**Hand-over note: folding attic ladder**

I visited a builders' merchant who supplies house builders and loft converters. They want a folding attic ladder, delivered ready built in its frame with a ceiling hatch, for lofts used as storage. Expect 1,000 a year.

**Where it goes**
- Standard ceiling opening between joists and trimmers: 1372 x 572 mm (54 x 22.5 in).
- Floor to ceiling 2.5 to 2.7 m. The fitter may adjust it on site.
- On the landing, the feet must stand within 1.6 m of the hinged end of the opening.
- Stowed, nothing may stand more than 320 mm above the ceiling line, because owners board over beside it.
- Heated house below, cold and dusty loft above, damp in winter.

**Use**
- One person with a box, 159 kg (350 lb) together, on any tread.
- Treads level in use, at least 300 mm wide between the sides and 70 mm deep. The rise between treads must be even, and 320 mm at most.
- Opened from the floor without a pole, with a pull of no more than 80 N. It must stay shut by itself.
- About two openings a week for 20 years, so 2,000 in all.

**Delivery and price**
- 28 kg at most. Two people lift it into the opening from steps.
- Works cost about 150 euros, packed. The merchant will not pay for tooling.

**Who makes it**
We are a regional ladder and joinery works with saws, planers, routers, presses, welding and an assembly hall. Around us are the usual suppliers: sheet-metal and turning shops, foundries, aluminium extruders, plastics moulders, spring makers, cold headers, platers, paint shops and hardware wholesalers.

# The design

**What the landing and the loft demand**

1. **Slope: 65 degrees.** At a 2.7 m ceiling the feet then reach about 1.40 m from the hinged end. At 60 degrees they would reach 1.70 m and miss the 1.6 m limit. A steeper ladder is harder to climb with a box.

2. **Three sections, folded in a Z.** A 2.7 m ceiling at this slope needs about 3.0 m of ladder. Two sections would be 1.5 m each, too long for a 1372 opening. Three sections of 1215, 1075 and 1080 fit in a 1350 frame. Uncut, the feet reach about 3.05 m below the frame, and the fitter saws them to the floor.

3. **Stiles 84 deep.** Measured from a hatch that lies flush with the ceiling, the stack is hatch 6 + batten 20 + 3 x 84 = 278 mm. Stiles 100 deep would make 326 and break the 320 limit. The depth still holds a tread 82 deep, slanted across it.

4. **Ten treads at 320 along the stile.** The rise is 320 x sin 65 = 290 mm, and the pitch runs on evenly across both joints. Between 2.5 and 2.7 m the floor line never cuts through a tread: the lowest one comes off whole and nine remain.

5. **Load: 1,560 N (159 kg) on one tread.** Across the slope this is 1,560 x cos 65 = 659 N.

**Wood where the foot goes**

6. **Pine stiles and treads.** The pine parts come to about 25 dm³. In beech they would weigh some 5 kg more, which takes a 25 kg ladder past 28 kg. Aluminium sections would need their own extrusion dies, which the price rules out. The stiles are 20 thick.

7. **Treads 20 thick, 330 clear between the stiles.** With the full load at mid-span, the moment is 1,560 x 330 / 4 = 129 Nm. That gives about 25 MPa at the section with the rod groove, so the treads must be clear of knots. They sit 6 deep in slanted housings, glued and nailed.

8. **Eight tie rods under the treads** keep the stiles from spreading if the glue lets go. The two treads closest to a joint have none, because the hinge plates are there.

**Two joints that fold opposite ways**

9. **Pivots on the corners of the stiles.** The upper joint turns about the climbing edge, the lower one about the rear edge. Each turns 180 degrees until the square stile ends butt. A latch would add parts and a step to forget; the climber's weight presses the lower joint shut, and feet sawn to the right length keep the upper one straight.

10. **The lower joint carries the bending.** On the uncut ladder, with the load at the joint, the moment is 659 x 1.075 x 1.080 / 2.155 = 355 Nm. Over the 84 depth and two hinges that is about 2.1 kN per rivet. Cut for a 2.7 m ceiling, it falls to about 1.7 kN.

11. **Hinge plates of 3 mm S355, three M8 bolts each.** One flat and one joggled plate make up all four hinges, turned end for end on one side. The ears stand 1.2 apart, to take up differences in section width. For the same reason both tread ends are trimmed in one set-up, to 0.3 mm either way. The plates are 150 long, which puts the outer bolt 138 from the pivot, past the tread beside the joint, with its washer 3 clear of the wood. In a plate 90 long this bolt would sit at 79, its washer all but touching the tread at the upper joint, and would press across the grain at 1.2 to 1.3 kN, close to what the pine bears. At 138 it presses at 2,110 x 43 x 70 / 8,140 = 780 N: the rivet pulls 43 off the middle of the three bolts, the outer one is 70 along from there, and 8,140 is the sum of their squared distances.

**Springs that pull when shut and let go when open**

12. **A crank on each side, not a spring straight to the hatch.** A direct spring pulls hardest when the hatch is open, and would keep trying to lift the ladder off the floor. Gas struts have the same fault and cost more. Here a 165 short arm takes the spring, and a 406 long arm lifts the top section through a 323 link.
   - Shut: each spring pulls about 81 N on a 142 mm lever.
   - Open: it pulls about 384 N, but its line passes 11 mm beyond the pin, so it no longer lifts.
   - The reach link between short arm and spring is arched to clear the pin.

13. **The elbow stops about 10 degrees short of straight**, against a lug on the pivot plate. Past dead centre, the hatch could not be pushed shut.

14. **Arm load.** With the climber at the lower end of the top section, the two links pull 659 x 1220 / 718 / 0.80 = 1,400 N together, or 700 N each. One link may take it all in a one-sided step. The lower links are 25 x 6 and the cranks 25 x 5, in S355.

15. **Springs:** 3.8 wire, 36 outside, 56 coils, stroke 266. Coil shear is 8 x 384 x 32.2 / (π x 3.8³) = 574 MPa. The hooks are drawn in to 23 across to lower their bending stress. Eye bolts set the preload, 12 tighter or 6 slacker.

**A frame that slips between the joists**

16. **Frame 1350 x 560 outside.** The side boards are 18 thick, which leaves 77 beside the ladder for arms and springs. Low cup-head bolts bring the width to 567 in the 572 opening. Screws in the header are countersunk, so that it lies flat on its joist.

17. **Hatch of 6 mm plywood on three pine battens**, hung on a piano hinge. The battens carry the ladder's bolts, so the sheet can stay thin and light. A printed vinyl label, 120 x 60, is stuck to the underside beside the cord: "Hatch can slam. Guide it by the cord. Keep hands clear of the frame."

**Making 1,000 a year without dies**

- Frame boards and battens: planed stock, sawn, drilled in jigs. Stiles and rail: sawn, then holes and housings routed. Treads: moulded strip, cut to length.
- Hatch: routed and drilled from one sheet.
- Hinge plates, brackets, pivot plates, reach links and stand-offs: laser cut, bent where needed, zinc plated. Brackets and lugs fold at 6 mm inside, since 3 mm S355 may crack in a tighter bend.
- Lower links: turret punched, beaded and bent. Cranks: cut from plate, with a pressed bead.
- Pins and bushes: turned. Tie rods: headed from wire, slotted, threaded. Springs: coiled from wire, with their hooks. Rivets: soft C10C, so that their tails can be set.
- Bought: piano hinge, screws, bolts, nuts, washers, T-nuts, eye bolts, nails, cord, pull and printed label.

**Putting it together**

1. Glue and nail the frame; bolt in the pivot plates, with their pins welded on, and the spring anchors.
2. Rivet each arm on the bench and put it on its pin. Grease every arm pivot as it is fitted.
3. Fit the piano hinge, hatch and battens, and stick the label under the hatch.
4. Build each section: treads into one stile, second stile on, nails, then rods.
5. Bolt the top section to the battens, link and handrail; hinge on the middle and bottom sections.
6. Hook in the springs with the hatch shut, set the eye bolts and knot the cord.

**Check against the brief**

The model that follows still lacks the stronger lower joint, wider stand-offs, damper, seal and insulation asked for under the trade-offs, and the zinc-flake coat on its springs. It can't be released without them.

| Target | Verdict |
|---|---|
| Opening 1372 x 572 | met: 1350 x 567 over the bolt heads |
| Ceiling 2.5 to 2.7 m | met by trimming |
| Feet within 1.6 m | met: 1.40 m at the highest ceiling |
| 320 mm above ceiling | met: 278 |
| 159 kg on any tread | not yet shown: a one-sided step may overload the lower joint, which must be strengthened and then tested |
| Treads 300 x 70, level | met: 330 x 82 |
| Even rise, 320 at most | met: 290 between treads; the first rise from the floor is 77 to 277, depending on the ceiling |
| Pull 80 N at most | to be tested; estimate 51 N before friction |
| Opened without a pole | met: the cord hangs 1 m down, to 1.7 m above the floor at most |
| Stays shut by itself | to be tested; spring preload, no latch |
| 2,000 openings | to be tested; plain greased pivots |
| Damp, dusty loft | to be tested, with dust on the greased pivots; zinc-plated steel, but blackening hardly keeps rust off the springs, which need a zinc-flake coat |
| 28 kg | met as drawn: 25 kg, which leaves 3 kg for the parts still to be added |
| 150 euros | not costed, and must be, with packing, before release; served by stock pine, die-free steel parts and common hinge plates; the 150 long plates add to it, and so will the changes still to be made |

**Trade-offs, and what must change**
- The lower joint is the weakest place. Its outer bolts press across the grain at an estimated 0.8 kN, and the long plates that bring this about add 0.7 kg. That is with both hinges sharing evenly: a one-sided step may nearly double it, past what the pine bears. The joint must be worked out for this, with more bolts or thicker stiles there, and a sample must be loaded before release.
- Spring hooks wound at full coil size would be far more highly stressed. The order for the springs must state the 23 mm hooks.
- Without a damper, a hatch let go halfway slams. The user must guide it by the cord, with hands clear of the frame, and the label beside the cord says so. A label doesn't stop the slam, so a damper must be added.
- The thin hatch has no seal or insulation, so heat and damp air from the house reach the loft. This stays open until the hatch has a seal round its rim and insulation between its battens.
- The handrail is a guide. Its slim stand-offs are estimated to yield at about 270 N sideways on the rail's end. A climber who slips may pull harder, and that need is missed. They must be wider, but wider ones also twist the 20 thick stile harder. The pull to allow for, the width and the hold of their bolts in the stile have to be worked out together.
- A ladder cut short is lighter, so the fitter must reset the springs and try the balance.

design.py (build123d, millimetres) builds the pieces and their assembly, and ends with product, the parts list, where each made piece names the folder of its shop programs.

FILE: design.py
"""Folding wooden loft ladder: a frame, a hatch, three sections and two sprung arms."""
from collections import defaultdict
from math import acos, atan2, cos, degrees, dist, radians, sin, tan

from build123d import *

# x runs from the header along the frame or down a section, y from the middle to a side, z upward or toward the climber.
RIGHT, LEFT = 1, -1                                  # as the climber sees them
SIDES = {RIGHT: "Right", LEFT: "Left"}
SLOPE, MIDDLE_FOLD, BOTTOM_FOLD = 65, 31, 66         # unfolded, the feet reach 3050 below the frame; the fitter trims them to the floor
RATING = 1560                                        # newtons: a climber and load of 159 kg
BOARD, THIN_BOARD, EASE = 20, 18, 1.5                # planed ladder-grade pine, clear of knots in the treads and at the hinges; frame sides and handrail are thin
SHEET, PLAY = 3, 0.5                                 # plates and brackets; end play of a pivot
BEND_R = 2 * SHEET                                   # inside the folds of brackets and lugs: S355 may crack in a tighter one
HOLE_M6, SINK_M6, HOLE_M8, WASHER_T = 6.6, 13.5, 8.4, 1.6                # M8 bolts carry the climber in shear, so their holes are ISO 273 fine
NAIL_D, NAIL_L, NAIL_PILOT = 1.6, 45, 1.2

# Frame and hatch
FRAME_L, FRAME_W, FRAME_H = 1350, 560, 82            # for the standard ceiling opening of 1372 x 572 (54 x 22.5 in)
REBATE, CORNER_NAILS = 8, (26, 56)
CUP_HEAD_D, CUP_HEAD_H = 16, 3.5                     # DIN 603 M6: the wide, low heads bear on the pine and clear the opening
FRAME_BOLT_L, FRAME_BOLT_THREAD = 30, 18
FIXINGS, FIXING_Z = (-120, 0, 120), 58               # for the fitter's coach screws through the header
INSIDE = FRAME_W / 2 - THIN_BOARD
END_L = 2 * (INSIDE + REBATE)
PIANO_L, LEAF_W, LEAF_T, KNUCKLE_R, KNUCKLES = 500, 35, 1.5, 3, 20
LEAF_HOLE, LEAF_BOLTS = 25, (-220, -110, 0, 110, 220)
HATCH_T, HATCH_GAP = 6, 3
HATCH_L = FRAME_L - BOARD - KNUCKLE_R - HATCH_GAP    # shut, it ends flush with the frame
BATTEN_L, BATTEN_W, BATTEN_BOLT = 480, 40, 213
HINGE_BATTEN_AT, HINGE_BATTEN_W = 8, 65              # the first batten laps the piano hinge and is bolted through it
CORD_D, CORD_L, PULL_D, PULL_L = 4, 1000, 20, 40     # the pull cord is knotted above the last batten
LABEL_L, LABEL_W, LABEL_T, LABEL_SET = 60, 120, 0.2, 80                  # the warning under the hatch, set back from the cord

# Ladder
HALF_W, STILE_D, STILE_START = 185, 84, 5
LENGTH = {"top": 1215, "middle": 1075, "bottom": 1080}
START = {"top": 0, "middle": LENGTH["top"], "bottom": LENGTH["top"] + LENGTH["middle"]}
FIRST_STEP, PITCH, STEPS = 157, 320, 10
TREAD_D, HOUSING, HOUSING_W, NAIL_SPREAD = 82, 6, BOARD + 0.2, 25
TREAD_L = 2 * (HALF_W - BOARD + HOUSING)
TREAD_BAND = 0.3                                     # plus or minus at each end: the treads set a section's width, so both ends are trimmed in one set-up
GRIPS, GRIP_PITCH, GRIP_D = 5, 13, 1.5
ROD_D, ROD_L, ROD_THREAD = 5.3, 383, 20              # wire for a rolled M6
ROD_HEAD_D, ROD_HEAD_H, ROD_SLOT = 11, 3, 1.6        # a screwdriver holds the rod while its nut is turned
ROD_WASHER_D, ROD_WASHER_T = 30, 1.5
ROD_DROP = (BOARD - HOLE_M6) / 2                     # a rod lies in a groove under its tread
RAIL_L, RAIL_W, RAIL_AT, RAIL_Z = 960, 48, 630, 170
T_NUT_D, T_NUT_L, POCKET_D, POCKET_DEPTH = 7.5, 12, 20, 1.5              # the rail's screws and T-nuts lie flush, clear of the sections and the spring
STANDOFF_W, STANDOFF_T, STANDOFF_SET, STANDOFF_PITCH, STANDOFF_BOLTS, STANDOFF_BENDS = 25, 6, 6, 520, (16, 68), (83, 108)
STANDOFFS = (RAIL_AT - STANDOFF_PITCH / 2, RAIL_AT + STANDOFF_PITCH / 2)

# Section hinges and brackets
PLATE_L, PLATE_W, PLATE_GAP, PLATE_R, EAR_R, NECK_R = 150, 64, 0.5, 2, 11, 8
PLATE_HOLES = ((20, 52), (46, 26), (138, 52))        # M8, from the pivot along and across the stile; the first is held back from the sawn end, the last is past the nearest tread
HINGE_PLAY = 1.2                                     # between a hinge's ears: it takes up the difference in width of two sections
JOGGLE_AT, JOGGLE_ANGLE, JOGGLE_SET = 15, 12, SHEET + HINGE_PLAY
HINGE_RIVET = dict(head=14, shoulder=10, tail=8, neck=JOGGLE_SET + PLAY)
RIVET_HEAD_H, RIVET_SINK, RIVET_TAIL_H = 3, 1.8, 2
RUNNING, RIVETED, SEATED = 0.4, 0.2, 0.1             # clearance of a hole on a pivot, of one on a rivet's tail, and under a spring's hook
BRACKET_W, BRACKET_FOOT, BRACKET_SLOT, CORNER_R = 25, 46, 26.5, 6
TOP_BRACKET, END_BRACKET, BRACKET_Z = 48, LENGTH["top"] - PLATE_HOLES[0][0], STILE_D - PLATE_HOLES[0][1]

# Spring arms; their pivots are greased as they are fitted
ARM_T, LINK_T, ARM_W, BEAD_W, BEAD_H = 5, 6, 25, 6, 1
PIVOT_X, PIVOT_Z, CRANK_Y = 640, FRAME_H / 2, 243
LONG_ARM, SHORT_ARM, CRANK_ANGLE, CRANK_FILLET, CRANK_BEAD = 406, 165, 100, 15, (60, 380)
LINK_L, LINK_BENDS, LINK_BEND_R, LINK_BEAD = 323, (30, 150), 12, (180, 295)
LINK_X, LINK_Z, LINK_Y = 713, 24, HALF_W + SHEET + PLAY / 2              # where it is bolted to the top stile
LINK_SET = CRANK_Y - PLAY - LINK_T - LINK_Y
REACH_W, REACH_L, REACH_KNEES = 22, 205, ((178, 42), (193, 0))
ARM_RIVET = dict(head=16, shoulder=10, tail=8, neck=LINK_T + 2 * PLAY)
JOURNAL, COLLAR_D, BUSH_FLANGE, BUSH_BORE = 12, 20, 2, 8.2
PIN_START, PIN_THREAD, WASHER_SEAT, RELIEF_D, RELIEF_W = 1.5, 13, 1.5, 6.4, 2
COLLAR_TOP = INSIDE - CRANK_Y - ARM_T - PLAY / 2
JOURNAL_TOP = COLLAR_TOP + ARM_T + PLAY
PIVOT_BOLTS = [(PIVOT_X + dx, PIVOT_Z + dz) for dx in (-25, 25) for dz in (-21, 21)]       # the lower row keeps clear of the lug's fold
PIVOT_PLATE_END, PIVOT_PLATE_H = 37, 62
LUG_W, LUG_Z, LUG_H = 30, 1, INSIDE - CRANK_Y + 3    # the crank's stop
LUG_ROOT, LUG_RELIEF = LUG_Z + SHEET + BEND_R, 6     # its fold begins at the plate's edge, beside a round relief
CORNER_L, CORNER_W, CORNER_H, CORNER_Z, CORNER_BOLT = 48, 74, 40, 59, (56, 49)
BRIDGE_X, BRIDGE_W, FOOT_Y = BOARD + 15, 36, INSIDE - 64                 # the corner bracket stands off the header, so that a spanner reaches the nut behind it
EYE_D, EYE_WIRE, EYE_SHANK, THIN_NUT_H = 18, 5, 40, 3                    # stock eye bolts without collars anchor the springs
TAKE_UP = 12                                         # their nuts can draw the springs this much tighter, or slacken them
SPRING_D, SPRING_WIRE, SPRING_COILS = 36, 3.8, 56    # on the stout side, so that it bears the full stretch
SPRING_INITIAL, SPRING_HOOK_D = 75, 23               # newtons of tension wound in; the hooks are smaller than the coil, which eases their stress
EYE_SEAT = BRIDGE_X + SHEET + THIN_NUT_H + TAKE_UP
EYE_X = EYE_SEAT + EYE_D - EYE_WIRE - SPRING_WIRE / 2 - SEATED
EYE_Y, EYE_Z = CRANK_Y - PLAY - LINK_T / 2, 68

BATTENS = [STILE_START + x for x in (TOP_BRACKET, LINK_X, END_BRACKET)]
BATTEN_BOLTS = (-BATTEN_BOLT, 0, BATTEN_BOLT)
HATCH_HOLES = [(LEAF_HOLE, y, HOLE_M6) for y in LEAF_BOLTS] + [(x, y, HOLE_M6) for x in BATTENS for y in BATTEN_BOLTS]
HINGE_BATTEN_HOLES = [hole for hole in HATCH_HOLES if hole[0] <= BATTENS[0]]
HEADER_HOLES = [(END_L / 2 + y, FIXING_Z, HOLE_M6) for y in FIXINGS] + [(END_L / 2 + s * EYE_Y, EYE_Z, HOLE_M6) for s in SIDES]
HEADER_SINKS = [(END_L / 2 + y, KNUCKLE_R + LEAF_HOLE, HOLE_M6) for y in LEAF_BOLTS] + [(END_L / 2 + s * FOOT_Y, CORNER_Z, HOLE_M6) for s in SIDES]
BATTEN_HOLES = [(BATTEN_L / 2 + y, 0, HOLE_M6) for y in BATTEN_BOLTS]
RAIL_HOLES = [(RAIL_L / 2 + x - RAIL_AT, 0, T_NUT_D) for x in STANDOFFS]
STANDOFF_HOLES = [(x, 0, HOLE_M6) for x in STANDOFF_BOLTS]
LINK_HOLES = [(0, 0, JOURNAL + RUNNING), (LINK_L, 0, ARM_RIVET["shoulder"] + RUNNING)]
FRAME_BOLTS = PIVOT_BOLTS + [CORNER_BOLT]
FRAME_NAILS = [(x, z) for x in (BOARD / 2, FRAME_L - BOARD / 2) for z in CORNER_NAILS]


def swing(x, z, angle):
    """A place in the side view, turned downward by the angle."""
    return Pos(x, 0, z) * Rot(0, angle, 0)


def aim(start, end):
    return swing(start.X, start.Z, degrees(atan2(start.Z - end.Z, end.X - start.X)))


# The sections, and the four-bar linkage of frame, crank, lower link and hatch
HATCH = swing(BOARD + KNUCKLE_R, KNUCKLE_R, SLOPE) * Pos(0, 0, -KNUCKLE_R)
TOP = HATCH * Pos(STILE_START, 0, BOARD)
MIDDLE = TOP * swing(LENGTH["top"], STILE_D, -MIDDLE_FOLD) * Pos(0, 0, -STILE_D)
BOTTOM = MIDDLE * swing(LENGTH["middle"], 0, BOTTOM_FOLD)
PIVOT, EYE, LINK_BOLT = Vector(PIVOT_X, 0, PIVOT_Z), Vector(EYE_X, 0, EYE_Z), (TOP * Pos(LINK_X, 0, LINK_Z)).position
SPAN = dist(PIVOT, LINK_BOLT)
CRANK = aim(PIVOT, LINK_BOLT) * Rot(0, -degrees(acos((LONG_ARM**2 + SPAN**2 - LINK_L**2) / (2 * LONG_ARM * SPAN))), 0)
ELBOW = (CRANK * Pos(LONG_ARM, 0, 0)).position
TIP = (CRANK * Rot(0, -CRANK_ANGLE, 0) * Pos(SHORT_ARM, 0, 0)).position
LINK, REACH = aim(LINK_BOLT, ELBOW), aim(TIP, EYE)
HOOK = REACH_L + (HOLE_M6 - SPRING_WIRE) / 2 - 2 * SEATED
SPRING_L = dist(TIP, EYE) - HOOK
LEAN = atan2(PIVOT.X - ELBOW.X, PIVOT.Z - ELBOW.Z)
LUG_X = -(PIVOT_Z - LUG_Z) * tan(LEAN) - ARM_W / 2 / cos(LEAN)


def cranked(start, bends, end, thickness, rise):
    """The middle line of a strip that steps up between two bends."""
    return [(start, thickness / 2), (bends[0], thickness / 2), (bends[1], thickness / 2 + rise), (end, thickness / 2 + rise)]


def angled(start, corner, height):
    """The middle line of an angle, with its outer corner at x = corner."""
    return [(start, SHEET / 2), (corner + SHEET / 2, SHEET / 2), (corner + SHEET / 2, height)]


JOGGLE_LINE = cranked(PLATE_L + PLATE_W, (JOGGLE_AT + JOGGLE_SET / tan(radians(JOGGLE_ANGLE)), JOGGLE_AT), -2 * EAR_R, SHEET, JOGGLE_SET)
LINK_LINE = cranked(-ARM_W / 2, LINK_BENDS, LINK_L + ARM_W / 2, LINK_T, LINK_SET)
STANDOFF_LINE = cranked(STANDOFF_BOLTS[0] - STANDOFF_W / 2, STANDOFF_BENDS, RAIL_Z + STANDOFF_W / 2, STANDOFF_T, STANDOFF_SET)
LUG_LINE = angled(LUG_ROOT + SHEET, LUG_Z, LUG_H)
CORNER_LINE = angled(BOARD + CORNER_L, BRIDGE_X, BRIDGE_W) + [(BOARD + SHEET / 2, z) for z in (BRIDGE_W + BRIDGE_X - BOARD, CORNER_W)]


def steps(section):
    """The places of a section's steps, on the stile's middle line."""
    return [x for i in range(STEPS) if 0 < (x := FIRST_STEP + i * PITCH - START[section]) < LENGTH[section]]


def has_rod(section, x):
    """A step behind a hinge plate has no rod, and its tread no groove."""
    return PLATE_L < x < LENGTH[section] - PLATE_L


def rods(section):
    return [(x + ROD_DROP * sin(radians(SLOPE)), STILE_D / 2 - ROD_DROP * cos(radians(SLOPE))) for x in steps(section) if has_rod(section, x)]


def hinge_bolts(section):
    """The upper hinges pivot at the climbing edge, the lower ones at the rear edge."""
    upper = {"top": [(LENGTH["top"] - a, STILE_D - b) for a, b in PLATE_HOLES], "middle": [(a, STILE_D - b) for a, b in PLATE_HOLES]}
    lower = {"middle": [(LENGTH["middle"] - a, b) for a, b in PLATE_HOLES], "bottom": list(PLATE_HOLES)}
    return upper.get(section, []) + lower.get(section, [])


def stile_holes(section, side):
    holes = [(x, z, HOLE_M6) for x, z in rods(section)] + [(x, z, HOLE_M8) for x, z in hinge_bolts(section)]
    if section == "top":
        holes += [(TOP_BRACKET, BRACKET_Z, HOLE_M8), (LINK_X, LINK_Z, HOLE_M8)]
        holes += [(x, z, HOLE_M6) for x in STANDOFFS for z in STANDOFF_BOLTS if side == LEFT]
    return [(x, side * z, d) for x, z, d in holes]


# Shapes that several pieces share
def drilled(holes):
    """Circles from (x, y, diameter)."""
    with BuildSketch() as circles:
        for x, y, d in holes:
            with Locations((x, y)):
                Circle(d / 2)
    return circles.sketch


def board(length, width, middle=0, holes=(), thickness=BOARD):
    """Planed pine along x, with its middle line at y = middle."""
    with BuildPart() as part:
        with BuildSketch(Plane.YZ), Locations((middle, thickness / 2)):
            RectangleRounded(width, thickness, EASE)
        extrude(amount=length)
        if holes:
            extrude(drilled(holes), thickness, mode=Mode.SUBTRACT)
    return part.part


def stepped(*lengths, bore=0):
    """A round piece from (diameter, bottom, top)."""
    with BuildPart() as part:
        for d, bottom, top in lengths:
            with BuildSketch(Plane.XY.offset(bottom)):
                Circle(d / 2)
            extrude(amount=top - bottom)
        if bore:
            Hole(bore / 2)
    return part.part


def bent_section(line, thickness=SHEET, inside=SHEET):
    """The edge of a strip that is bent along a middle line."""
    with BuildSketch() as section:
        with BuildLine():
            FilletPolyline(*line, radius=inside + thickness / 2)
        trace(line_width=thickness)
    return section.sketch


def cranked_strip(line, width, holes, thickness, inside):
    with BuildPart() as part:
        extrude(Plane.XZ * bent_section(line, thickness, inside), width, both=True)
        with BuildSketch():
            with Locations(((line[0][0] + line[-1][0]) / 2, 0)):
                SlotOverall(line[-1][0] - line[0][0], width)
            add(drilled(holes), mode=Mode.SUBTRACT)
        extrude(amount=line[-1][1] + thickness, mode=Mode.INTERSECT)
    return part.part


def angle_piece(line, width, middle=0):
    with BuildPart() as part:
        extrude(Plane.XZ.offset(-middle) * bent_section(line, inside=BEND_R), width / 2, both=True)
        fillet(part.edges().filter_by(Axis.Z).group_by(Axis.X)[-1] + part.edges().filter_by(Axis.X).group_by(Axis.Z)[-1], CORNER_R)
    return part.part


def kneed_bar(corners, width, inside, holes):
    """The outline of a flat bar with round ends, rounded inside each knee."""
    points = [Vector(corner) for corner in corners]
    with BuildSketch() as outline:
        for a, b in zip(points, points[1:]):
            SlotCenterPoint((a + b) / 2, b, width)
        for a, knee, b in zip(points, points[1:], points[2:]):
            crook = knee + ((a - knee).normalized() + (b - knee).normalized()) * width / 2
            fillet(outline.vertices().sort_by_distance(crook)[0], inside)
        add(drilled(holes), mode=Mode.SUBTRACT)
    return outline.sketch


def bead(start, end):
    """The stiffening bead that is pressed along an arm."""
    with BuildPart() as part:
        with BuildSketch(Plane.XY.offset(BEAD_H)), Locations(((start + end) / 2, 0)):
            SlotOverall(end - start, BEAD_W)
        extrude(amount=-BEAD_H, taper=-45)
    return part.part


def rivet(head, shoulder, tail, neck, end):
    """A shoulder rivet with its shoulder on z = 0 and its head on z = neck; end is the outline of its tail."""
    rim, crown = (head / 2, neck + RIVET_HEAD_H / 3), (0, neck + RIVET_HEAD_H)
    with BuildPart() as part:
        with BuildSketch(Plane.XZ):
            with BuildLine():
                Polyline(rim, (head / 2, neck), (shoulder / 2, neck), (shoulder / 2, 0), (tail / 2, 0), *end, (0, end[-1][1]), crown)
                TangentArc(crown, rim, tangent=(1, 0))
            make_face()
        revolve(axis=Axis.Z)
    return part.part


# Wooden pieces
def make_frame_side(side):
    holes = [(x, side * z, HOLE_M6) for x, z in FRAME_BOLTS] + [(x, side * z, NAIL_PILOT) for x, z in FRAME_NAILS]
    with BuildPart() as part:
        add(board(FRAME_L, FRAME_H, side * FRAME_H / 2, holes, THIN_BOARD))
        with Locations((0, 0, THIN_BOARD), (FRAME_L, 0, THIN_BOARD)):
            Box(2 * BOARD, 2 * FRAME_H, 2 * REBATE, mode=Mode.SUBTRACT)
    return part.part


def make_header():
    """Its outer face lies flat on the joist: every screw is sunk"""
    with BuildPart() as part:
        add(board(END_L, FRAME_H, FRAME_H / 2, HEADER_HOLES))
        with Locations([Pos(x, y) * Rot(180, 0, 0) for x, y, _ in HEADER_SINKS]):
            CounterSinkHole(HOLE_M6 / 2, SINK_M6 / 2, counter_sink_angle=90)         # for ISO 10642 M6
    return part.part


def make_end_board():
    return board(END_L, FRAME_H, FRAME_H / 2)


def make_batten():
    return board(BATTEN_L, BATTEN_W, 0, BATTEN_HOLES)


def make_hinge_batten():
    with BuildPart() as part:
        with BuildSketch(Plane.XZ) as section:
            with Locations((HINGE_BATTEN_AT, 0)):
                Rectangle(HINGE_BATTEN_W, BOARD, align=Align.MIN)
            chamfer(section.vertices().group_by(Axis.Y)[-1], EASE)
            Rectangle(LEAF_W + PLAY, LEAF_T, align=Align.MIN, mode=Mode.SUBTRACT)
        extrude(amount=BATTEN_L / 2, both=True)
        extrude(drilled(HINGE_BATTEN_HOLES), BOARD, mode=Mode.SUBTRACT)
    return part.part


def make_hatch():
    with BuildPart() as part:
        with BuildSketch():
            with Locations((HATCH_GAP + HATCH_L / 2, 0)):
                Rectangle(HATCH_L, FRAME_W)
            add(drilled(HATCH_HOLES), mode=Mode.SUBTRACT)
        extrude(amount=-HATCH_T)
    return part.part


def make_stile(section, side):
    with BuildPart() as part:
        add(board(LENGTH[section], STILE_D, side * STILE_D / 2, stile_holes(section, side)))
        with BuildSketch(Plane.XY.offset(BOARD)), Locations([(x, side * STILE_D / 2) for x in steps(section)]):
            Rectangle(2 * STILE_D, HOUSING_W, rotation=side * SLOPE)
        extrude(amount=-HOUSING, mode=Mode.SUBTRACT)
    return part.part


def make_tread(groove=True):
    with BuildPart() as part:
        with BuildSketch() as section:
            Rectangle(TREAD_D, BOARD)
            chamfer(section.vertices(), EASE)
            with Locations((0, BOARD / 2)), GridLocations(GRIP_PITCH, 0, GRIPS, 1):
                RegularPolygon(GRIP_D, 4, mode=Mode.SUBTRACT)
            if groove:
                with Locations((0, -ROD_DROP)):
                    Rectangle(HOLE_M6, HOLE_M6, mode=Mode.SUBTRACT)
        extrude(amount=TREAD_L / 2, both=True)
    return part.part


def make_handrail():
    with BuildPart() as part:
        add(board(RAIL_L, RAIL_W, thickness=THIN_BOARD))
        with Locations([(x, y, THIN_BOARD) for x, y, _ in RAIL_HOLES]):
            CounterBoreHole(T_NUT_D / 2, POCKET_D / 2, POCKET_DEPTH)
    return part.part


# Steel pieces
def make_tie_rod():
    with BuildPart() as part:
        add(stepped((ROD_HEAD_D, 0, ROD_HEAD_H), (ROD_D, -ROD_L, 0), (6, -ROD_L, ROD_THREAD - ROD_L)))
        with Locations((0, 0, ROD_HEAD_H)):
            Box(ROD_SLOT, ROD_HEAD_D, 2 * ROD_SLOT, mode=Mode.SUBTRACT)
    return part.part


def hinge_outline(hand, pivot_hole):
    with BuildSketch() as outline:
        with Locations((hand * (PLATE_L + PLATE_GAP) / 2, (PLATE_W + PLATE_GAP) / 2)):
            RectangleRounded(PLATE_L - PLATE_GAP, PLATE_W - PLATE_GAP, PLATE_R)
        with Locations(Rot(0, 0, 90 - 45 * hand)):
            Circle(EAR_R)
        fillet(outline.vertices().sort_by_distance((0, 0, 0))[:2], NECK_R)
        add(drilled([(0, 0, pivot_hole)] + [(hand * a, b, HOLE_M8) for a, b in PLATE_HOLES]), mode=Mode.SUBTRACT)
    return outline.sketch


def make_flat_hinge_plate():
    tail = HINGE_RIVET["tail"]
    with BuildPart() as part:
        extrude(hinge_outline(1, tail), SHEET)
        with Locations(Rot(180, 0, 0)):
            CounterSinkHole((tail + RIVETED) / 2, tail / 2 + RIVET_SINK, counter_sink_angle=90)       # the rivet is set flush against the wood
    return part.part

def make_joggled_hinge_plate():
    with BuildPart() as part:
        extrude(Plane.XZ.rotated((0, 0, 135)) * bent_section(JOGGLE_LINE), PLATE_L, both=True)
        extrude(hinge_outline(-1, HINGE_RIVET["shoulder"] + RUNNING), SHEET + JOGGLE_SET, mode=Mode.INTERSECT)
    return part.part


def make_hinge_rivet():
    r = HINGE_RIVET["tail"] / 2
    return rivet(**HINGE_RIVET, end=[(r, RIVET_SINK - SHEET), (r + RIVET_SINK, -SHEET)])


def make_arm_rivet():
    r = ARM_RIVET["tail"] / 2
    return rivet(**ARM_RIVET, end=[(r, -ARM_T), (1.5 * r, -ARM_T), (1.5 * r, -ARM_T - RIVET_TAIL_H)])


def bracket_line(height):
    return angled(height + BRACKET_W / 2, 0, BRACKET_FOOT)


def make_bracket(height):
    with BuildPart() as part:
        add(angle_piece(bracket_line(height), BRACKET_W))
        extrude(drilled([(height, 0, HOLE_M8)]), SHEET, mode=Mode.SUBTRACT)
        with BuildSketch(Plane.YZ), Locations((0, BRACKET_SLOT)):
            SlotCenterToCenter(2 * SHEET, HOLE_M6, rotation=90)                      # it may stand on a hinge plate
        extrude(amount=SHEET, mode=Mode.SUBTRACT)
    return part.part

def make_corner_bracket(side):
    with BuildPart() as part:
        add(angle_piece(CORNER_LINE, CORNER_H, side * CORNER_Z))
        extrude(drilled([(CORNER_BOLT[0], side * CORNER_BOLT[1], HOLE_M6)]), SHEET, mode=Mode.SUBTRACT)
        holes = [(side * EYE_Z, INSIDE - EYE_Y, HOLE_M6), (side * CORNER_Z, INSIDE - FOOT_Y, HOLE_M6)]
        extrude(Plane.YZ * drilled(holes), BRIDGE_X + SHEET, mode=Mode.SUBTRACT)
    return part.part


def make_standoff():
    with BuildPart() as part:
        add(cranked_strip(STANDOFF_LINE, STANDOFF_W, STANDOFF_HOLES, STANDOFF_T, STANDOFF_T))
        with Locations(Pos(RAIL_Z, 0, STANDOFF_SET) * Rot(180, 0, 0)):
            CounterSinkHole(HOLE_M6 / 2, SINK_M6 / 2, counter_sink_angle=90)         # for ISO 10642 M6
    return part.part


def make_lower_link():
    with BuildPart() as part:
        add(cranked_strip(LINK_LINE, ARM_W, LINK_HOLES, LINK_T, LINK_BEND_R))
        for z, mode in ((LINK_SET, Mode.ADD), (LINK_SET + LINK_T, Mode.SUBTRACT)):
            add(Pos(0, 0, z) * Rot(180, 0, 0) * bead(*LINK_BEAD), mode=mode)
    return part.part


def crank_outline(side):
    tip = (SHORT_ARM * cos(radians(CRANK_ANGLE)), -side * SHORT_ARM * sin(radians(CRANK_ANGLE)))
    seat = ARM_RIVET["tail"] + RIVETED
    return kneed_bar([tip, (0, 0), (LONG_ARM, 0)], ARM_W, CRANK_FILLET, [(*tip, seat), (0, 0, JOURNAL + RUNNING), (LONG_ARM, 0, seat)])


def make_crank(side):
    with BuildPart() as part:
        extrude(crank_outline(side), ARM_T)
        for z, mode in ((ARM_T, Mode.ADD), (0, Mode.SUBTRACT)):
            add(Pos(0, 0, z) * bead(*CRANK_BEAD), mode=mode)
    return part.part


def make_reach_link():
    """It arches over the pivot pin, from the crank's short arm to the spring."""
    with BuildPart() as part:
        extrude(kneed_bar([(0, 0), *REACH_KNEES, (REACH_L, 0)], REACH_W, ARM_T, [(0, 0, ARM_RIVET["shoulder"] + RUNNING), (REACH_L, 0, HOLE_M6)]), LINK_T)
    return part.part


def pivot_plate_outline(side):
    with BuildSketch() as outline:
        with Locations((PIVOT_PLATE_END, side * PIVOT_Z)):
            Rectangle(PIVOT_PLATE_END - LUG_X + LUG_W, PIVOT_PLATE_H, align=(Align.MAX, Align.CENTER))
        fillet(outline.vertices().filter_by(lambda v: v.X > 0 or side * v.Y > PIVOT_Z), CORNER_R)
        add(drilled([(0, side * PIVOT_Z, JOURNAL + RUNNING)] + [(x - PIVOT_X, side * z, HOLE_M6) for x, z in PIVOT_BOLTS]), mode=Mode.SUBTRACT)
        with Locations((LUG_X + LUG_RELIEF / 2, side * LUG_ROOT)):
            Circle(LUG_RELIEF / 2, mode=Mode.SUBTRACT)
    return outline.sketch


def make_pivot_plate(side):
    with BuildPart() as part:
        extrude(pivot_plate_outline(side), SHEET)
        extrude(Plane.YZ.offset(LUG_X) * bent_section([(side * y, z) for y, z in LUG_LINE], inside=BEND_R), LUG_W, dir=(-1, 0, 0))
    return part.part


def make_pivot_pin():
    """The crank's washer is centred on a plain seat below the thread's relief."""
    relief = JOURNAL_TOP + WASHER_SEAT
    with BuildPart() as part:
        add(stepped((JOURNAL, PIN_START, JOURNAL_TOP), (COLLAR_D, SHEET, COLLAR_TOP), (8, JOURNAL_TOP, relief), (RELIEF_D, relief, relief + RELIEF_W),
                    (8, relief + RELIEF_W, JOURNAL_TOP + PIN_THREAD)))              # M8
        chamfer(part.edges().sort_by(Axis.Z)[-1], (8 - RELIEF_D) / 2)
    return part.part


def make_link_bush():
    return stepped((JOURNAL, 0, LINK_T + PLAY), (COLLAR_D, LINK_T + PLAY, LINK_T + PLAY + BUSH_FLANGE), bore=BUSH_BORE)


def make_spring():
    """The room that the coil and its two hooks take up"""
    return stepped((SPRING_D, 0, SPRING_L), bore=SPRING_D - 2 * SPRING_WIRE)


# Bought parts
def make_piano_leaf(way):
    """One half of the stock piano hinge, about its axis; the header's half (way = 1) carries the pin."""
    pitch, pin = PIANO_L / KNUCKLES, KNUCKLE_R - LEAF_T
    with BuildPart() as part:
        with BuildSketch():
            Circle(KNUCKLE_R)
            with Locations((LEAF_W / 2, way * (KNUCKLE_R - LEAF_T / 2))):
                Rectangle(LEAF_W, LEAF_T)
        extrude(amount=PIANO_L / 2, both=True)
        with Locations([(0, 0, way * ((i + 0.5) * pitch - PIANO_L / 2)) for i in range(0, KNUCKLES, 2)]):
            Box(2 * KNUCKLE_R + RUNNING, 4 * KNUCKLE_R, pitch + RUNNING / 2, mode=Mode.SUBTRACT)
        Cylinder(pin + (way < 0) * SEATED / 2, PIANO_L, mode=Mode.ADD if way > 0 else Mode.SUBTRACT)
        with Locations([Pos(LEAF_HOLE, 0, y) * Rot(90, 0, 0) for y in LEAF_BOLTS]):
            Hole(HOLE_M6 / 2)
    return part.part


def make_screw(d, length):
    head, height = {6: (12, 4.6), 8: (14, 4.4)}[d]
    with BuildPart() as part:
        add(stepped((d, -length, 0), (head, 0, height)))
        fillet(part.edges().sort_by(Axis.Z)[-1], height / 2)
    return part.part


def make_carriage_bolt():
    """Its square neck, which bites into the wood, is left off"""
    rim, crown = (CUP_HEAD_D / 2, CUP_HEAD_H / 5), (0, CUP_HEAD_H)
    with BuildPart() as part:
        with BuildSketch(Plane.XZ):
            with BuildLine():
                Polyline(rim, (CUP_HEAD_D / 2, 0), (3, 0), (3, -FRAME_BOLT_L), (0, -FRAME_BOLT_L), crown)
                TangentArc(crown, rim, tangent=(1, 0))
            make_face()
        revolve(axis=Axis.Z)
    return part.part


def make_sunk_screw(length):
    with BuildPart() as part:
        add(stepped((6, -length, 0)))
        Cone(3, 6.7, 3.7, align=(Align.CENTER, Align.CENTER, Align.MAX))
    return part.part


def make_nut(d, flats, height, insert=0):
    with BuildPart() as part:
        with BuildSketch():
            RegularPolygon(flats / 2, 6, major_radius=False)
        extrude(amount=height)
        add(stepped((flats - 1, 0, height + insert)))
        Hole(d / 2)
    return part.part


def make_t_nut():
    """Its four prongs, which bite into the wood, are left off"""
    return stepped((T_NUT_D, -T_NUT_L, 0), (POCKET_D - 1, 0, POCKET_DEPTH), bore=6)


def make_washer(d, outside, thickness=WASHER_T):
    return stepped((outside, 0, thickness), bore=d + 0.4)


def make_nail():
    return stepped((NAIL_D, -NAIL_L, 0), (1.5 * NAIL_D, -NAIL_D, 0))


def make_eye_bolt():
    with BuildPart() as part:
        add(stepped((6, -EYE_SHANK, EYE_WIRE / 2)))
        with Locations(Pos(0, 0, EYE_D / 2) * Rot(90, 0, 0)):
            Torus((EYE_D - EYE_WIRE) / 2, EYE_WIRE / 2)
    return part.part


def make_hatch_label():
    with BuildPart() as part:
        Box(LABEL_L, LABEL_W, LABEL_T, align=(Align.CENTER, Align.CENTER, Align.MIN))
    return part.part


def make_cord_pull():
    with BuildPart() as part:
        Cone(PULL_D / 2, PULL_D / 4, PULL_L, align=(Align.CENTER, Align.CENTER, Align.MAX))
        fillet(part.edges().filter_by(GeomType.CIRCLE), EASE)
        Hole(CORD_D / 2)
    return part.part


# Fitting, in the shop's order. A copy comes in along its own z unless another way is given.
WORLD = Pos(0, 0, -(BOTTOM * Pos(LENGTH["bottom"], 0, STILE_D)).position.Z) * Rot(0, 0, 180)
FLIP = Rot(180, 0, 0)
places, bodies, order, joins = defaultdict(list), defaultdict(list), [], []


def point(place):
    return list((WORLD * place).position)


def heading(place, way):
    return list(Vector(point(place * Pos(way))) - Vector(point(place)))


def outward(side, x, y, z):
    return Pos(x, side * y, z) * Rot(-90 * side, 0, 0)


def inward(side, x, y, z):
    return Pos(x, side * y, z) * Rot(90 * side, 0, 0)


def put(piece, body, place):
    places[piece].append(WORLD * place)
    bodies[body].append(f"{piece}-{len(places[piece])}")
    return bodies[body][-1]


def fit(piece, body, *spots, way=(0, 0, 1), travel=60):
    order.append({"put": [put(piece, body, spot) for spot in spots], "from": heading(spots[0], way), "travel": travel})
    return order[-1]["put"]


def bolt(screw, body, spots, grip, washer="Washer M6", nut="Lock nut M6"):
    """Screws from the spots through the grip, with washers and nuts behind it."""
    fit(screw, body, *spots)
    if washer:
        fit(washer, body, *[spot * Pos(0, 0, -grip) * FLIP for spot in spots], travel=25)
    fit(nut, body, *[spot * Pos(0, 0, -grip - (WASHER_T if washer else 0)) * FLIP for spot in spots], travel=25)


def bolt_hatch(screw, holes, steel=0):
    """Bolts through the hatch and a batten, with a washer under each head too."""
    spots = [HATCH * Pos(x, y, -HATCH_T) * FLIP for x, y in holes]
    fit("Washer M6", "hatch", *spots)
    bolt(screw, "hatch", [spot * Pos(0, 0, WASHER_T) for spot in spots], WASHER_T + HATCH_T + BOARD + steel)


def join(these, those, how):
    joins.extend([a, b, how] for a in these for b in those)


def built_aside(name, first, way, travel):
    """The steps from the first on are done on the bench, and the unit is then put in as one."""
    order[first:] = [{"group": name, "steps": order[first:]}, {"put": ["@" + name], "from": way, "travel": travel}]


def fit_anchor(side, hand):
    first, bridge = len(order), Pos(BRIDGE_X, side * EYE_Y, EYE_Z) * Rot(0, 90, 0)
    fit("Eye bolt", "frame", bridge * Pos(0, 0, EYE_SEAT - BRIDGE_X))
    fit("Thin nut M6", "frame", bridge * Pos(0, 0, SHEET), way=(0, 0, -1))
    fit(f"{hand} corner bracket", "frame", inward(side, 0, INSIDE, 0), way=(-1, 0, 0))
    fit("Lock nut M6", "frame", bridge * FLIP)
    built_aside(f"{hand} anchor", first, heading(bridge, (0, 0, 1)), 60)


def fit_frame():
    right = fit("Right frame side", "frame", inward(RIGHT, 0, FRAME_W / 2, 0))
    header = fit("Header", "frame", Pos(0, -END_L / 2, 0) * Rot(90, 90, 0), way=(-1, 0, 0))
    end = fit("End board", "frame", Pos(FRAME_L - BOARD, -END_L / 2, 0) * Rot(90, 90, 0), way=(-1, 0, 0))
    join(right + fit("Left frame side", "frame", inward(LEFT, 0, FRAME_W / 2, 0), way=(0, 0, -1)), header + end, "glue")
    for side, hand in SIDES.items():
        fit("Nail", "frame", *[outward(side, x, FRAME_W / 2, z) for x, z in FRAME_NAILS])
        first = len(order)
        plate = fit(f"{hand} pivot plate", "frame", inward(side, PIVOT_X, INSIDE, 0))
        join(fit("Pivot pin", "frame", inward(side, PIVOT_X, INSIDE, PIVOT_Z)), plate, "weld")       # plug weld from behind
        built_aside(f"{hand} pivot", first, [0, side, 0], 60)
        fit_anchor(side, hand)
        bolt("Carriage bolt", "frame", [outward(side, x, FRAME_W / 2, z) for x, z in FRAME_BOLTS], THIN_BOARD + SHEET, None)
    bolt("Header screw", "frame", [Pos(0, side * FOOT_Y, CORNER_Z) * Rot(0, -90, 0) for side in SIDES], BOARD + SHEET, None)


def fit_arm(side, hand):
    first = len(order)
    crank = fit(f"{hand} crank", f"{hand} crank", CRANK * outward(side, 0, CRANK_Y, 0))
    fit("Lower link", f"{hand} link", LINK * outward(side, 0, LINK_Y, 0), way=(0, 0, -1))
    fit("Reach link", f"{hand} reach", REACH * Pos(0, side * EYE_Y - LINK_T / 2, 0) * Rot(-90, 0, 0), way=(0, 0, -side))
    join(fit("Arm rivet", f"{hand} crank", *[inward(side, at.X, CRANK_Y, at.Z) for at in (ELBOW, TIP)]), crank, "stake")
    built_aside(f"{hand} arm", first, [0, side, 0], 60)
    fit("Washer M8", "frame", inward(side, PIVOT_X, INSIDE - JOURNAL_TOP, PIVOT_Z))
    fit("Lock nut M8", "frame", inward(side, PIVOT_X, INSIDE - JOURNAL_TOP - WASHER_T, PIVOT_Z))


def fit_hatch():
    pin = HATCH * Pos(0, 0, KNUCKLE_R)
    leaves = [put("Header leaf", "frame", pin * Rot(0, -90 - SLOPE, 0) * Rot(90, 0, 0)), put("Hatch leaf", "hatch", pin * Rot(90, 0, 0))]
    order.append({"put": leaves, "from": [0, 0, -1], "travel": 80})
    bolt("Header screw", "frame", [Pos(0, y, KNUCKLE_R + LEAF_HOLE) * Rot(0, -90, 0) for y in LEAF_BOLTS], BOARD + LEAF_T, None)
    fit("Hatch", "hatch", HATCH, way=(0, 0, -1), travel=100)
    fit("Hinge batten", "hatch", HATCH, way=(1, 0, 1))
    fit("Batten", "hatch", *[HATCH * Pos(x, -BATTEN_L / 2, 0) * Rot(0, 0, 90) for x in BATTENS[1:]], way=(1, 0, 0), travel=600)
    bolt_hatch("Screw M6x40", [(LEAF_HOLE, y) for y in LEAF_BOLTS] + [(x, 0) for x in BATTENS[:-1]])
    join(fit("Hatch label", "hatch", HATCH * Pos(BATTENS[-1] - LABEL_SET, 0, -HATCH_T) * FLIP), ["Hatch-1"], "glue")


def fit_section(section, body, at, way=(1, 0, 0)):
    first, spots = len(order), [at * swing(x, STILE_D / 2, -SLOPE) for x in steps(section)]
    right, treads = fit(f"Right {section} stile", body, at * inward(RIGHT, 0, HALF_W, 0)), []
    for x, spot in zip(steps(section), spots):
        treads += fit("Tread" if has_rod(section, x) else "Plain tread", body, spot * Rot(90, 0, 0))
    join(treads, right + fit(f"Left {section} stile", body, at * inward(LEFT, 0, HALF_W, 0), way=(0, 0, -1)), "glue")
    for side in SIDES:
        fit("Nail", body, *[spot * outward(side, x, HALF_W, 0) for spot in spots for x in (-NAIL_SPREAD, NAIL_SPREAD)])
        fit("Rod washer", body, *[at * outward(side, x, HALF_W, z) for x, z in rods(section)])
    for piece, side, travel in (("Tie rod", LEFT, ROD_L + 20), ("Lock nut M6", RIGHT, 25)):
        fit(piece, body, *[at * outward(side, x, HALF_W + ROD_WASHER_T, z) for x, z in rods(section)], travel=travel)
    built_aside(f"{section} section", first, heading(at, way), 1400)


def fit_hinges(name, upper, lower, turned_side):
    """One kind of hinge serves everywhere, turned end for end on one side; upper and lower are (body, pivot)."""
    for side, hand in SIDES.items():
        (flat, flat_at), (joggled, joggled_at) = (upper, lower) if side == turned_side else (lower, upper)
        first, seat = len(order), outward(side, 0, HALF_W, 0) * Rot(0, 0, 180 * (side == turned_side))
        plate = fit("Flat hinge plate", flat, flat_at * seat)
        fit("Joggled hinge plate", joggled, joggled_at * seat)
        join(fit("Hinge rivet", flat, flat_at * seat * Pos(0, 0, SHEET)), plate, "stake")
        built_aside(f"{hand} {name} hinge", first, [0, -side, 0], 150)


def bolt_stile(side, body, at, holes, steel=SHEET):
    bolt("Screw M8x40", body, [at * outward(side, x, HALF_W + steel, z) for x, z in holes], steel + BOARD, "Washer M8", "Lock nut M8")


def fit_top_section():
    fit_section("top", "hatch", TOP, (1, 0, 0.2))
    fit_hinges("upper", ("hatch", TOP * Pos(LENGTH["top"], 0, STILE_D)), ("middle", MIDDLE * Pos(0, 0, STILE_D)), LEFT)
    for side in SIDES:
        for piece, x, y, way in (("Stile bracket", TOP_BRACKET, HALF_W, (0, 0, 1)), ("Arm bracket", LINK_X, HALF_W, (0, 1, 0)),
                                 ("Stile bracket", END_BRACKET, HALF_W + SHEET, (0, 0, 1))):
            fit(piece, "hatch", TOP * outward(side, x, y, 0) * Rot(0, 0, -90 * side), way=way)
        bolt_stile(side, "hatch", TOP, [(END_BRACKET, BRACKET_Z)], 2 * SHEET)
        bolt_stile(side, "hatch", TOP, [(TOP_BRACKET, BRACKET_Z)] + hinge_bolts("top")[1:])
        seat, bush = TOP * outward(side, LINK_X, HALF_W + SHEET, LINK_Z), LINK_T + PLAY + BUSH_FLANGE
        fit("Link bush", "hatch", seat)
        bolt("Screw M8x45", "hatch", [seat * Pos(0, 0, bush)], bush + SHEET + BOARD, "Washer M8", "Lock nut M8")
        bolt_hatch("Screw M6x45", [(x, side * BATTEN_BOLT) for x in BATTENS], SHEET)
    fit("Stand-off", "hatch", *[TOP * outward(LEFT, x, HALF_W, 0) * Rot(0, 0, 90) for x in STANDOFFS])
    bolt("Screw M6x40", "hatch", [TOP * outward(LEFT, x, HALF_W + STANDOFF_T, z) for x in STANDOFFS for z in STANDOFF_BOLTS], STANDOFF_T + BOARD)
    rail = TOP * outward(LEFT, RAIL_AT - RAIL_L / 2, HALF_W + STANDOFF_SET + STANDOFF_T, RAIL_Z)
    first = len(order)
    fit("Handrail", "hatch", rail)
    fit("T-nut M6", "hatch", *[rail * Pos(x, y, THIN_BOARD - POCKET_DEPTH) for x, y, _ in RAIL_HOLES])
    built_aside("rail", first, heading(rail, (1, 0, 0)), 1300)
    fit("Rail screw", "hatch", *[rail * Pos(x, y, -STANDOFF_T) * FLIP for x, y, _ in RAIL_HOLES])

def fit_lower_sections():
    fit_section("middle", "middle", MIDDLE)
    fit_hinges("lower", ("middle", MIDDLE * Pos(LENGTH["middle"], 0, 0)), ("bottom", BOTTOM), RIGHT)
    fit_section("bottom", "bottom", BOTTOM)
    for side in SIDES:
        bolt_stile(side, "middle", MIDDLE, hinge_bolts("middle"))
        bolt_stile(side, "bottom", BOTTOM, hinge_bolts("bottom"))


def copies(name, piece):
    return [place * piece for place in places[name]]


def made(material, finish, *names, **more):
    return {name: {"folder": name.lower().replace(" ", "_").replace("-", ""), "material": material, "finish": finish, **more} for name in names}


def bought(name, **more):
    return {"bought": name, "material": "mild steel S235", "finish": "zinc steel", **more}


def handed(*names):
    return [f"{hand} {name}" for name in names for hand in SIDES.values()]


def hinge(name, on, at, **more):
    return {"name": name, "type": "hinge", "on": on, "moves": name, "at": at, "axis": [0, -1, 0], **more}


def beside(at, y):
    return point(Pos(at.X, y, at.Z))


if __name__ == "__main__":
    fit_frame()
    for side, hand in SIDES.items():
        fit_arm(side, hand)
    fit_hatch()
    fit_top_section()
    fit_lower_sections()
    springs = fit("Spring", "frame", *[REACH * Pos(HOOK, side * EYE_Y, 0) * Rot(0, 90, 90) for side in SIDES], way=(0, 1, 0))
    knot, cord = HATCH * Pos(BATTENS[-1], 0, BOARD), HATCH * Pos(BATTENS[-1], 0, -HATCH_T)
    pull = Pos(cord.position) * Pos(0, 0, -CORD_L)
    fit("Cord pull", "pull", pull, way=(0, 0, -1))

    assembly = Compound(children=[
        *copies("Right frame side", make_frame_side(RIGHT)),  # Right frame side
        *copies("Left frame side", make_frame_side(LEFT)),  # Left frame side
        *copies("Header", make_header()),  # Header
        *copies("End board", make_end_board()),  # End board
        *copies("Hatch", make_hatch()),  # Hatch
        *copies("Hinge batten", make_hinge_batten()),  # Hinge batten
        *copies("Batten", make_batten()),  # Batten
        *copies("Right top stile", make_stile("top", RIGHT)),  # Right top stile
        *copies("Left top stile", make_stile("top", LEFT)),  # Left top stile
        *copies("Right middle stile", make_stile("middle", RIGHT)),  # Right middle stile
        *copies("Left middle stile", make_stile("middle", LEFT)),  # Left middle stile
        *copies("Right bottom stile", make_stile("bottom", RIGHT)),  # Right bottom stile
        *copies("Left bottom stile", make_stile("bottom", LEFT)),  # Left bottom stile
        *copies("Tread", make_tread()),  # Tread

        *copies("Plain tread", make_tread(groove=False)),  # Plain tread
        *copies("Handrail", make_handrail()),  # Handrail
        *copies("Tie rod", make_tie_rod()),  # Tie rod
        *copies("Flat hinge plate", make_flat_hinge_plate()),  # Flat hinge plate
        *copies("Joggled hinge plate", make_joggled_hinge_plate()),  # Joggled hinge plate
        *copies("Hinge rivet", make_hinge_rivet()),  # Hinge rivet
        *copies("Stile bracket", make_bracket(BRACKET_Z)),  # Stile bracket
        *copies("Arm bracket", make_bracket(LINK_Z)),  # Arm bracket
        *copies("Stand-off", make_standoff()),  # Stand-off
        *copies("Right pivot plate", make_pivot_plate(RIGHT)),  # Right pivot plate
        *copies("Left pivot plate", make_pivot_plate(LEFT)),  # Left pivot plate
        *copies("Pivot pin", make_pivot_pin()),  # Pivot pin
        *copies("Right crank", make_crank(RIGHT)),  # Right crank
        *copies("Left crank", make_crank(LEFT)),  # Left crank
        *copies("Lower link", make_lower_link()),  # Lower link
        *copies("Reach link", make_reach_link()),  # Reach link
        *copies("Arm rivet", make_arm_rivet()),  # Arm rivet
        *copies("Link bush", make_link_bush()),  # Link bush
        *copies("Right corner bracket", make_corner_bracket(RIGHT)),  # Right corner bracket
        *copies("Left corner bracket", make_corner_bracket(LEFT)),  # Left corner bracket
        *copies("Spring", make_spring()),  # Spring
        *copies("Header leaf", make_piano_leaf(1)),  # Header leaf
        *copies("Hatch leaf", make_piano_leaf(-1)),  # Hatch leaf
        *copies("Eye bolt", make_eye_bolt()),  # Eye bolt
        *copies("Cord pull", make_cord_pull()),  # Cord pull
        *copies("Hatch label", make_hatch_label()),  # Hatch label
        *copies("Carriage bolt", make_carriage_bolt()),  # Carriage bolt
        *copies("Screw M6x40", make_screw(6, 40)),  # Screw M6x40
        *copies("Screw M6x45", make_screw(6, 45)),  # Screw M6x45
        *copies("Screw M8x40", make_screw(8, 40)),  # Screw M8x40
        *copies("Screw M8x45", make_screw(8, 45)),  # Screw M8x45
        *copies("Header screw", make_sunk_screw(35)),  # Header screw
        *copies("Rail screw", make_sunk_screw(20)),  # Rail screw
        *copies("T-nut M6", make_t_nut()),  # T-nut M6
        *copies("Thin nut M6", make_nut(6, 10, THIN_NUT_H)),  # Thin nut M6
        *copies("Lock nut M6", make_nut(6, 10, 5.2, 1.8)),  # Lock nut M6
        *copies("Lock nut M8", make_nut(8, 13, 6.8, 2.4)),  # Lock nut M8
        *copies("Washer M6", make_washer(6, 18)),  # Washer M6
        *copies("Washer M8", make_washer(8, 21)),  # Washer M8
        *copies("Rod washer", make_washer(6, ROD_WASHER_D, ROD_WASHER_T)),  # Rod washer
        *copies("Nail", make_nail()),  # Nail
    ])

    STRAIGHT = {"middle": MIDDLE_FOLD, "bottom": -BOTTOM_FOLD}
    HALF_OPEN = {"middle": MIDDLE_FOLD - 90, "bottom": 140 - BOTTOM_FOLD}        # the bottom section is drawn out as the middle one swings, to pass the hatch
    FOLDED = {"middle": MIDDLE_FOLD - 180, "bottom": 180 - BOTTOM_FOLD}
    product = {
        "name": "Folding wooden loft ladder",
        "yearly": 1000,
        "pieces": {
            **made("pine", "pine", *handed("frame side", "top stile", "middle stile", "bottom stile"), "Header", "End board",
                   "Hinge batten", "Batten", "Tread", "Plain tread", "Handrail"),
            **made("plywood", "maple", "Hatch"),
            **made("structural steel S355", "zinc steel", *handed("pivot plate", "corner bracket", "crank"), "Flat hinge plate", "Joggled hinge plate",
                   "Stile bracket", "Arm bracket", "Stand-off", "Lower link", "Reach link", "Pivot pin"),
            **made("cold-heading steel C10C", "zinc steel", "Tie rod"),
            **made("cold-heading steel C10C", "zinc steel", "Hinge rivet", "Arm rivet", set=True),
            **made("free-cutting steel 11SMnPb30", "zinc steel", "Link bush"),
            **made("spring steel", "blackened steel", "Spring"),
            # The piano hinge is sold plain, and is drilled as it is fitted.
            **{leaf: bought("piano hinge 70 x 1.5 x 500") for leaf in ("Header leaf", "Hatch leaf")},
            **{f"Screw {size}": {"bought": f"ISO7045 {size}"} for size in ("M6x40", "M6x45")},
            **{f"Screw {size}": {"bought": f"ISO7380 {size}", "finish": "zinc steel"} for size in ("M8x40", "M8x45")},
            **{f"Lock nut {size}": {"bought": f"ISO10511 {size}"} for size in ("M6", "M8")},
            "Thin nut M6": {"bought": "ISO4035 M6"},
            "Washer M6": bought("large washer ISO 7093, 6.4 x 18 x 1.6"),
            "Washer M8": bought("large washer BS 4320 form C, 8.4 x 21 x 1.6"),
            "Carriage bolt": bought("cup head square neck bolt DIN 603 M6x30",
                                    threads=[{"male": True, "d": 6, "pitch": 1, "from": [0, 0, FRAME_BOLT_THREAD - FRAME_BOLT_L], "to": [0, 0, -FRAME_BOLT_L]}]),
            "Header screw": {"bought": "ISO10642 M6x35", "finish": "zinc steel"},
            "Rail screw": {"bought": "ISO10642 M6x20", "finish": "zinc steel"},
            "T-nut M6": bought("pronged T-nut M6 x 12", threads=[{"male": False, "d": 6, "pitch": 1, "from": [0, 0, POCKET_DEPTH], "to": [0, 0, -T_NUT_L]}]),
            "Cord pull": {"bought": "cord pull 20 x 40", "material": "PP", "finish": "white plastic"},
            "Hatch label": {"bought": "printed self-adhesive vinyl label 120 x 60", "material": "PVC", "finish": "white plastic"},
            "Eye bolt": bought("eye bolt M6x40", threads=[{"male": True, "d": 6, "pitch": 1, "from": [0, 0, 0], "to": [0, 0, -EYE_SHANK]}]),
            "Rod washer": bought("mudguard washer 6.4 x 30 x 1.5"),
            "Nail": bought("16 gauge finishing nail 1.6 x 45")},
        "bodies": bodies,
        "joins": joins,                              # every tread is glued and nailed in its housings
        "joints": [
            hinge("hatch", "frame", point(HATCH * Pos(0, 0, KNUCKLE_R)), range=[-SLOPE, 0], after=FOLDED),
            # Both sections swing freely on their rivets. The middle one falls to its stop; the bottom one hangs plumb
            # until a hand straightens it, and the floor and the climber then keep it on its stop
            hinge("middle", "hatch", point(MIDDLE * Pos(0, 0, STILE_D)), range=[FOLDED["middle"], STRAIGHT["middle"]], after={"bottom": HALF_OPEN["bottom"]}, holds_by="posed"),
            hinge("bottom", "middle", point(BOTTOM), range=[STRAIGHT["bottom"], FOLDED["bottom"]], after={"middle": HALF_OPEN["middle"]}, holds_by="posed"),
            hinge("pull", "hatch", point(cord), slack=True),         # it hangs plumb on its cord
            *[hinge(f"{hand} crank", "frame", beside(PIVOT, side * (CRANK_Y + ARM_T / 2))) for side, hand in SIDES.items()],
            *[hinge(f"{hand} link", f"{hand} crank", beside(ELBOW, side * EYE_Y)) for side, hand in SIDES.items()],
            *[hinge(f"{hand} reach", f"{hand} crank", beside(TIP, side * EYE_Y)) for side, hand in SIDES.items()]],
        "loops": [
            *[{"between": [f"{hand} link", "hatch"], "at": beside(LINK_BOLT, side * (LINK_Y + LINK_T / 2)), "axis": [0, 1, 0]} for side, hand in SIDES.items()],
            *[{"between": [f"{hand} reach", "frame"], "type": "slot", "at": beside(EYE, side * EYE_Y), "axis": [0, 1, 0], "along": heading(REACH, (1, 0, 0))}
              for side, hand in SIDES.items()]],
        "stops": [
            {"joint": "hatch", "at": -SLOPE, "between": ["Hatch-1", "End board-1"]},
            {"joint": "hatch", "at": 0, "between": ["Right crank-1", "Right pivot plate-1"]},
            *[{"joint": section, "at": pose[section], "between": [f"Right {section} stile-1", f"Right {above} stile-1"]}
              for section, above in (("middle", "top"), ("bottom", "middle")) for pose in (STRAIGHT, FOLDED)]],
        "springs": [{"copy": spring, "from": [f"{hand} reach", point(REACH * Pos(HOOK, side * EYE_Y, 0))], "to": ["frame", beside(EYE, side * EYE_Y)]}
                    for spring, (side, hand) in zip(springs, SIDES.items())],
        "cables": [{"d": CORD_D, "finish": "white fabric",
                    "through": [["hatch", point(at), heading(at, (0, 0, -1))] for at in (knot, cord)]
                    + [["pull", point(Pos(0, 0, rise) * pull), [0, 0, -1]] for rise in (CORD_L - PULL_L, 0)]}],
        "order": order,
        "show": [{"move": move, "seconds": 1.1} for move in (STRAIGHT, HALF_OPEN, FOLDED, {"hatch": -SLOPE, "pull": SLOPE}, {"hatch": 0, "pull": 0}, {"middle": 0, "bottom": 0})],
        "carries": [{"on": [tread], "newtons": RATING} for tread in ("Tread-3", "Plain tread-2")],
        "tolerances": {tread: {"features": [{"at": [0, 0, side * TREAD_L / 2], "place": TREAD_BAND} for side in SIDES]} for tread in ("Tread", "Plain tread")},
        "spec": {"grams": 25000, "loads": [{"on": "Plain tread-1", "newtons": RATING, "way": [0, 0, -1]}]},
        "stands": False,                             # the fitter drills the frame and screws it to the joists
        "mounted": ["Right frame side-1", "Left frame side-1", "Header-1", "End board-1"]}
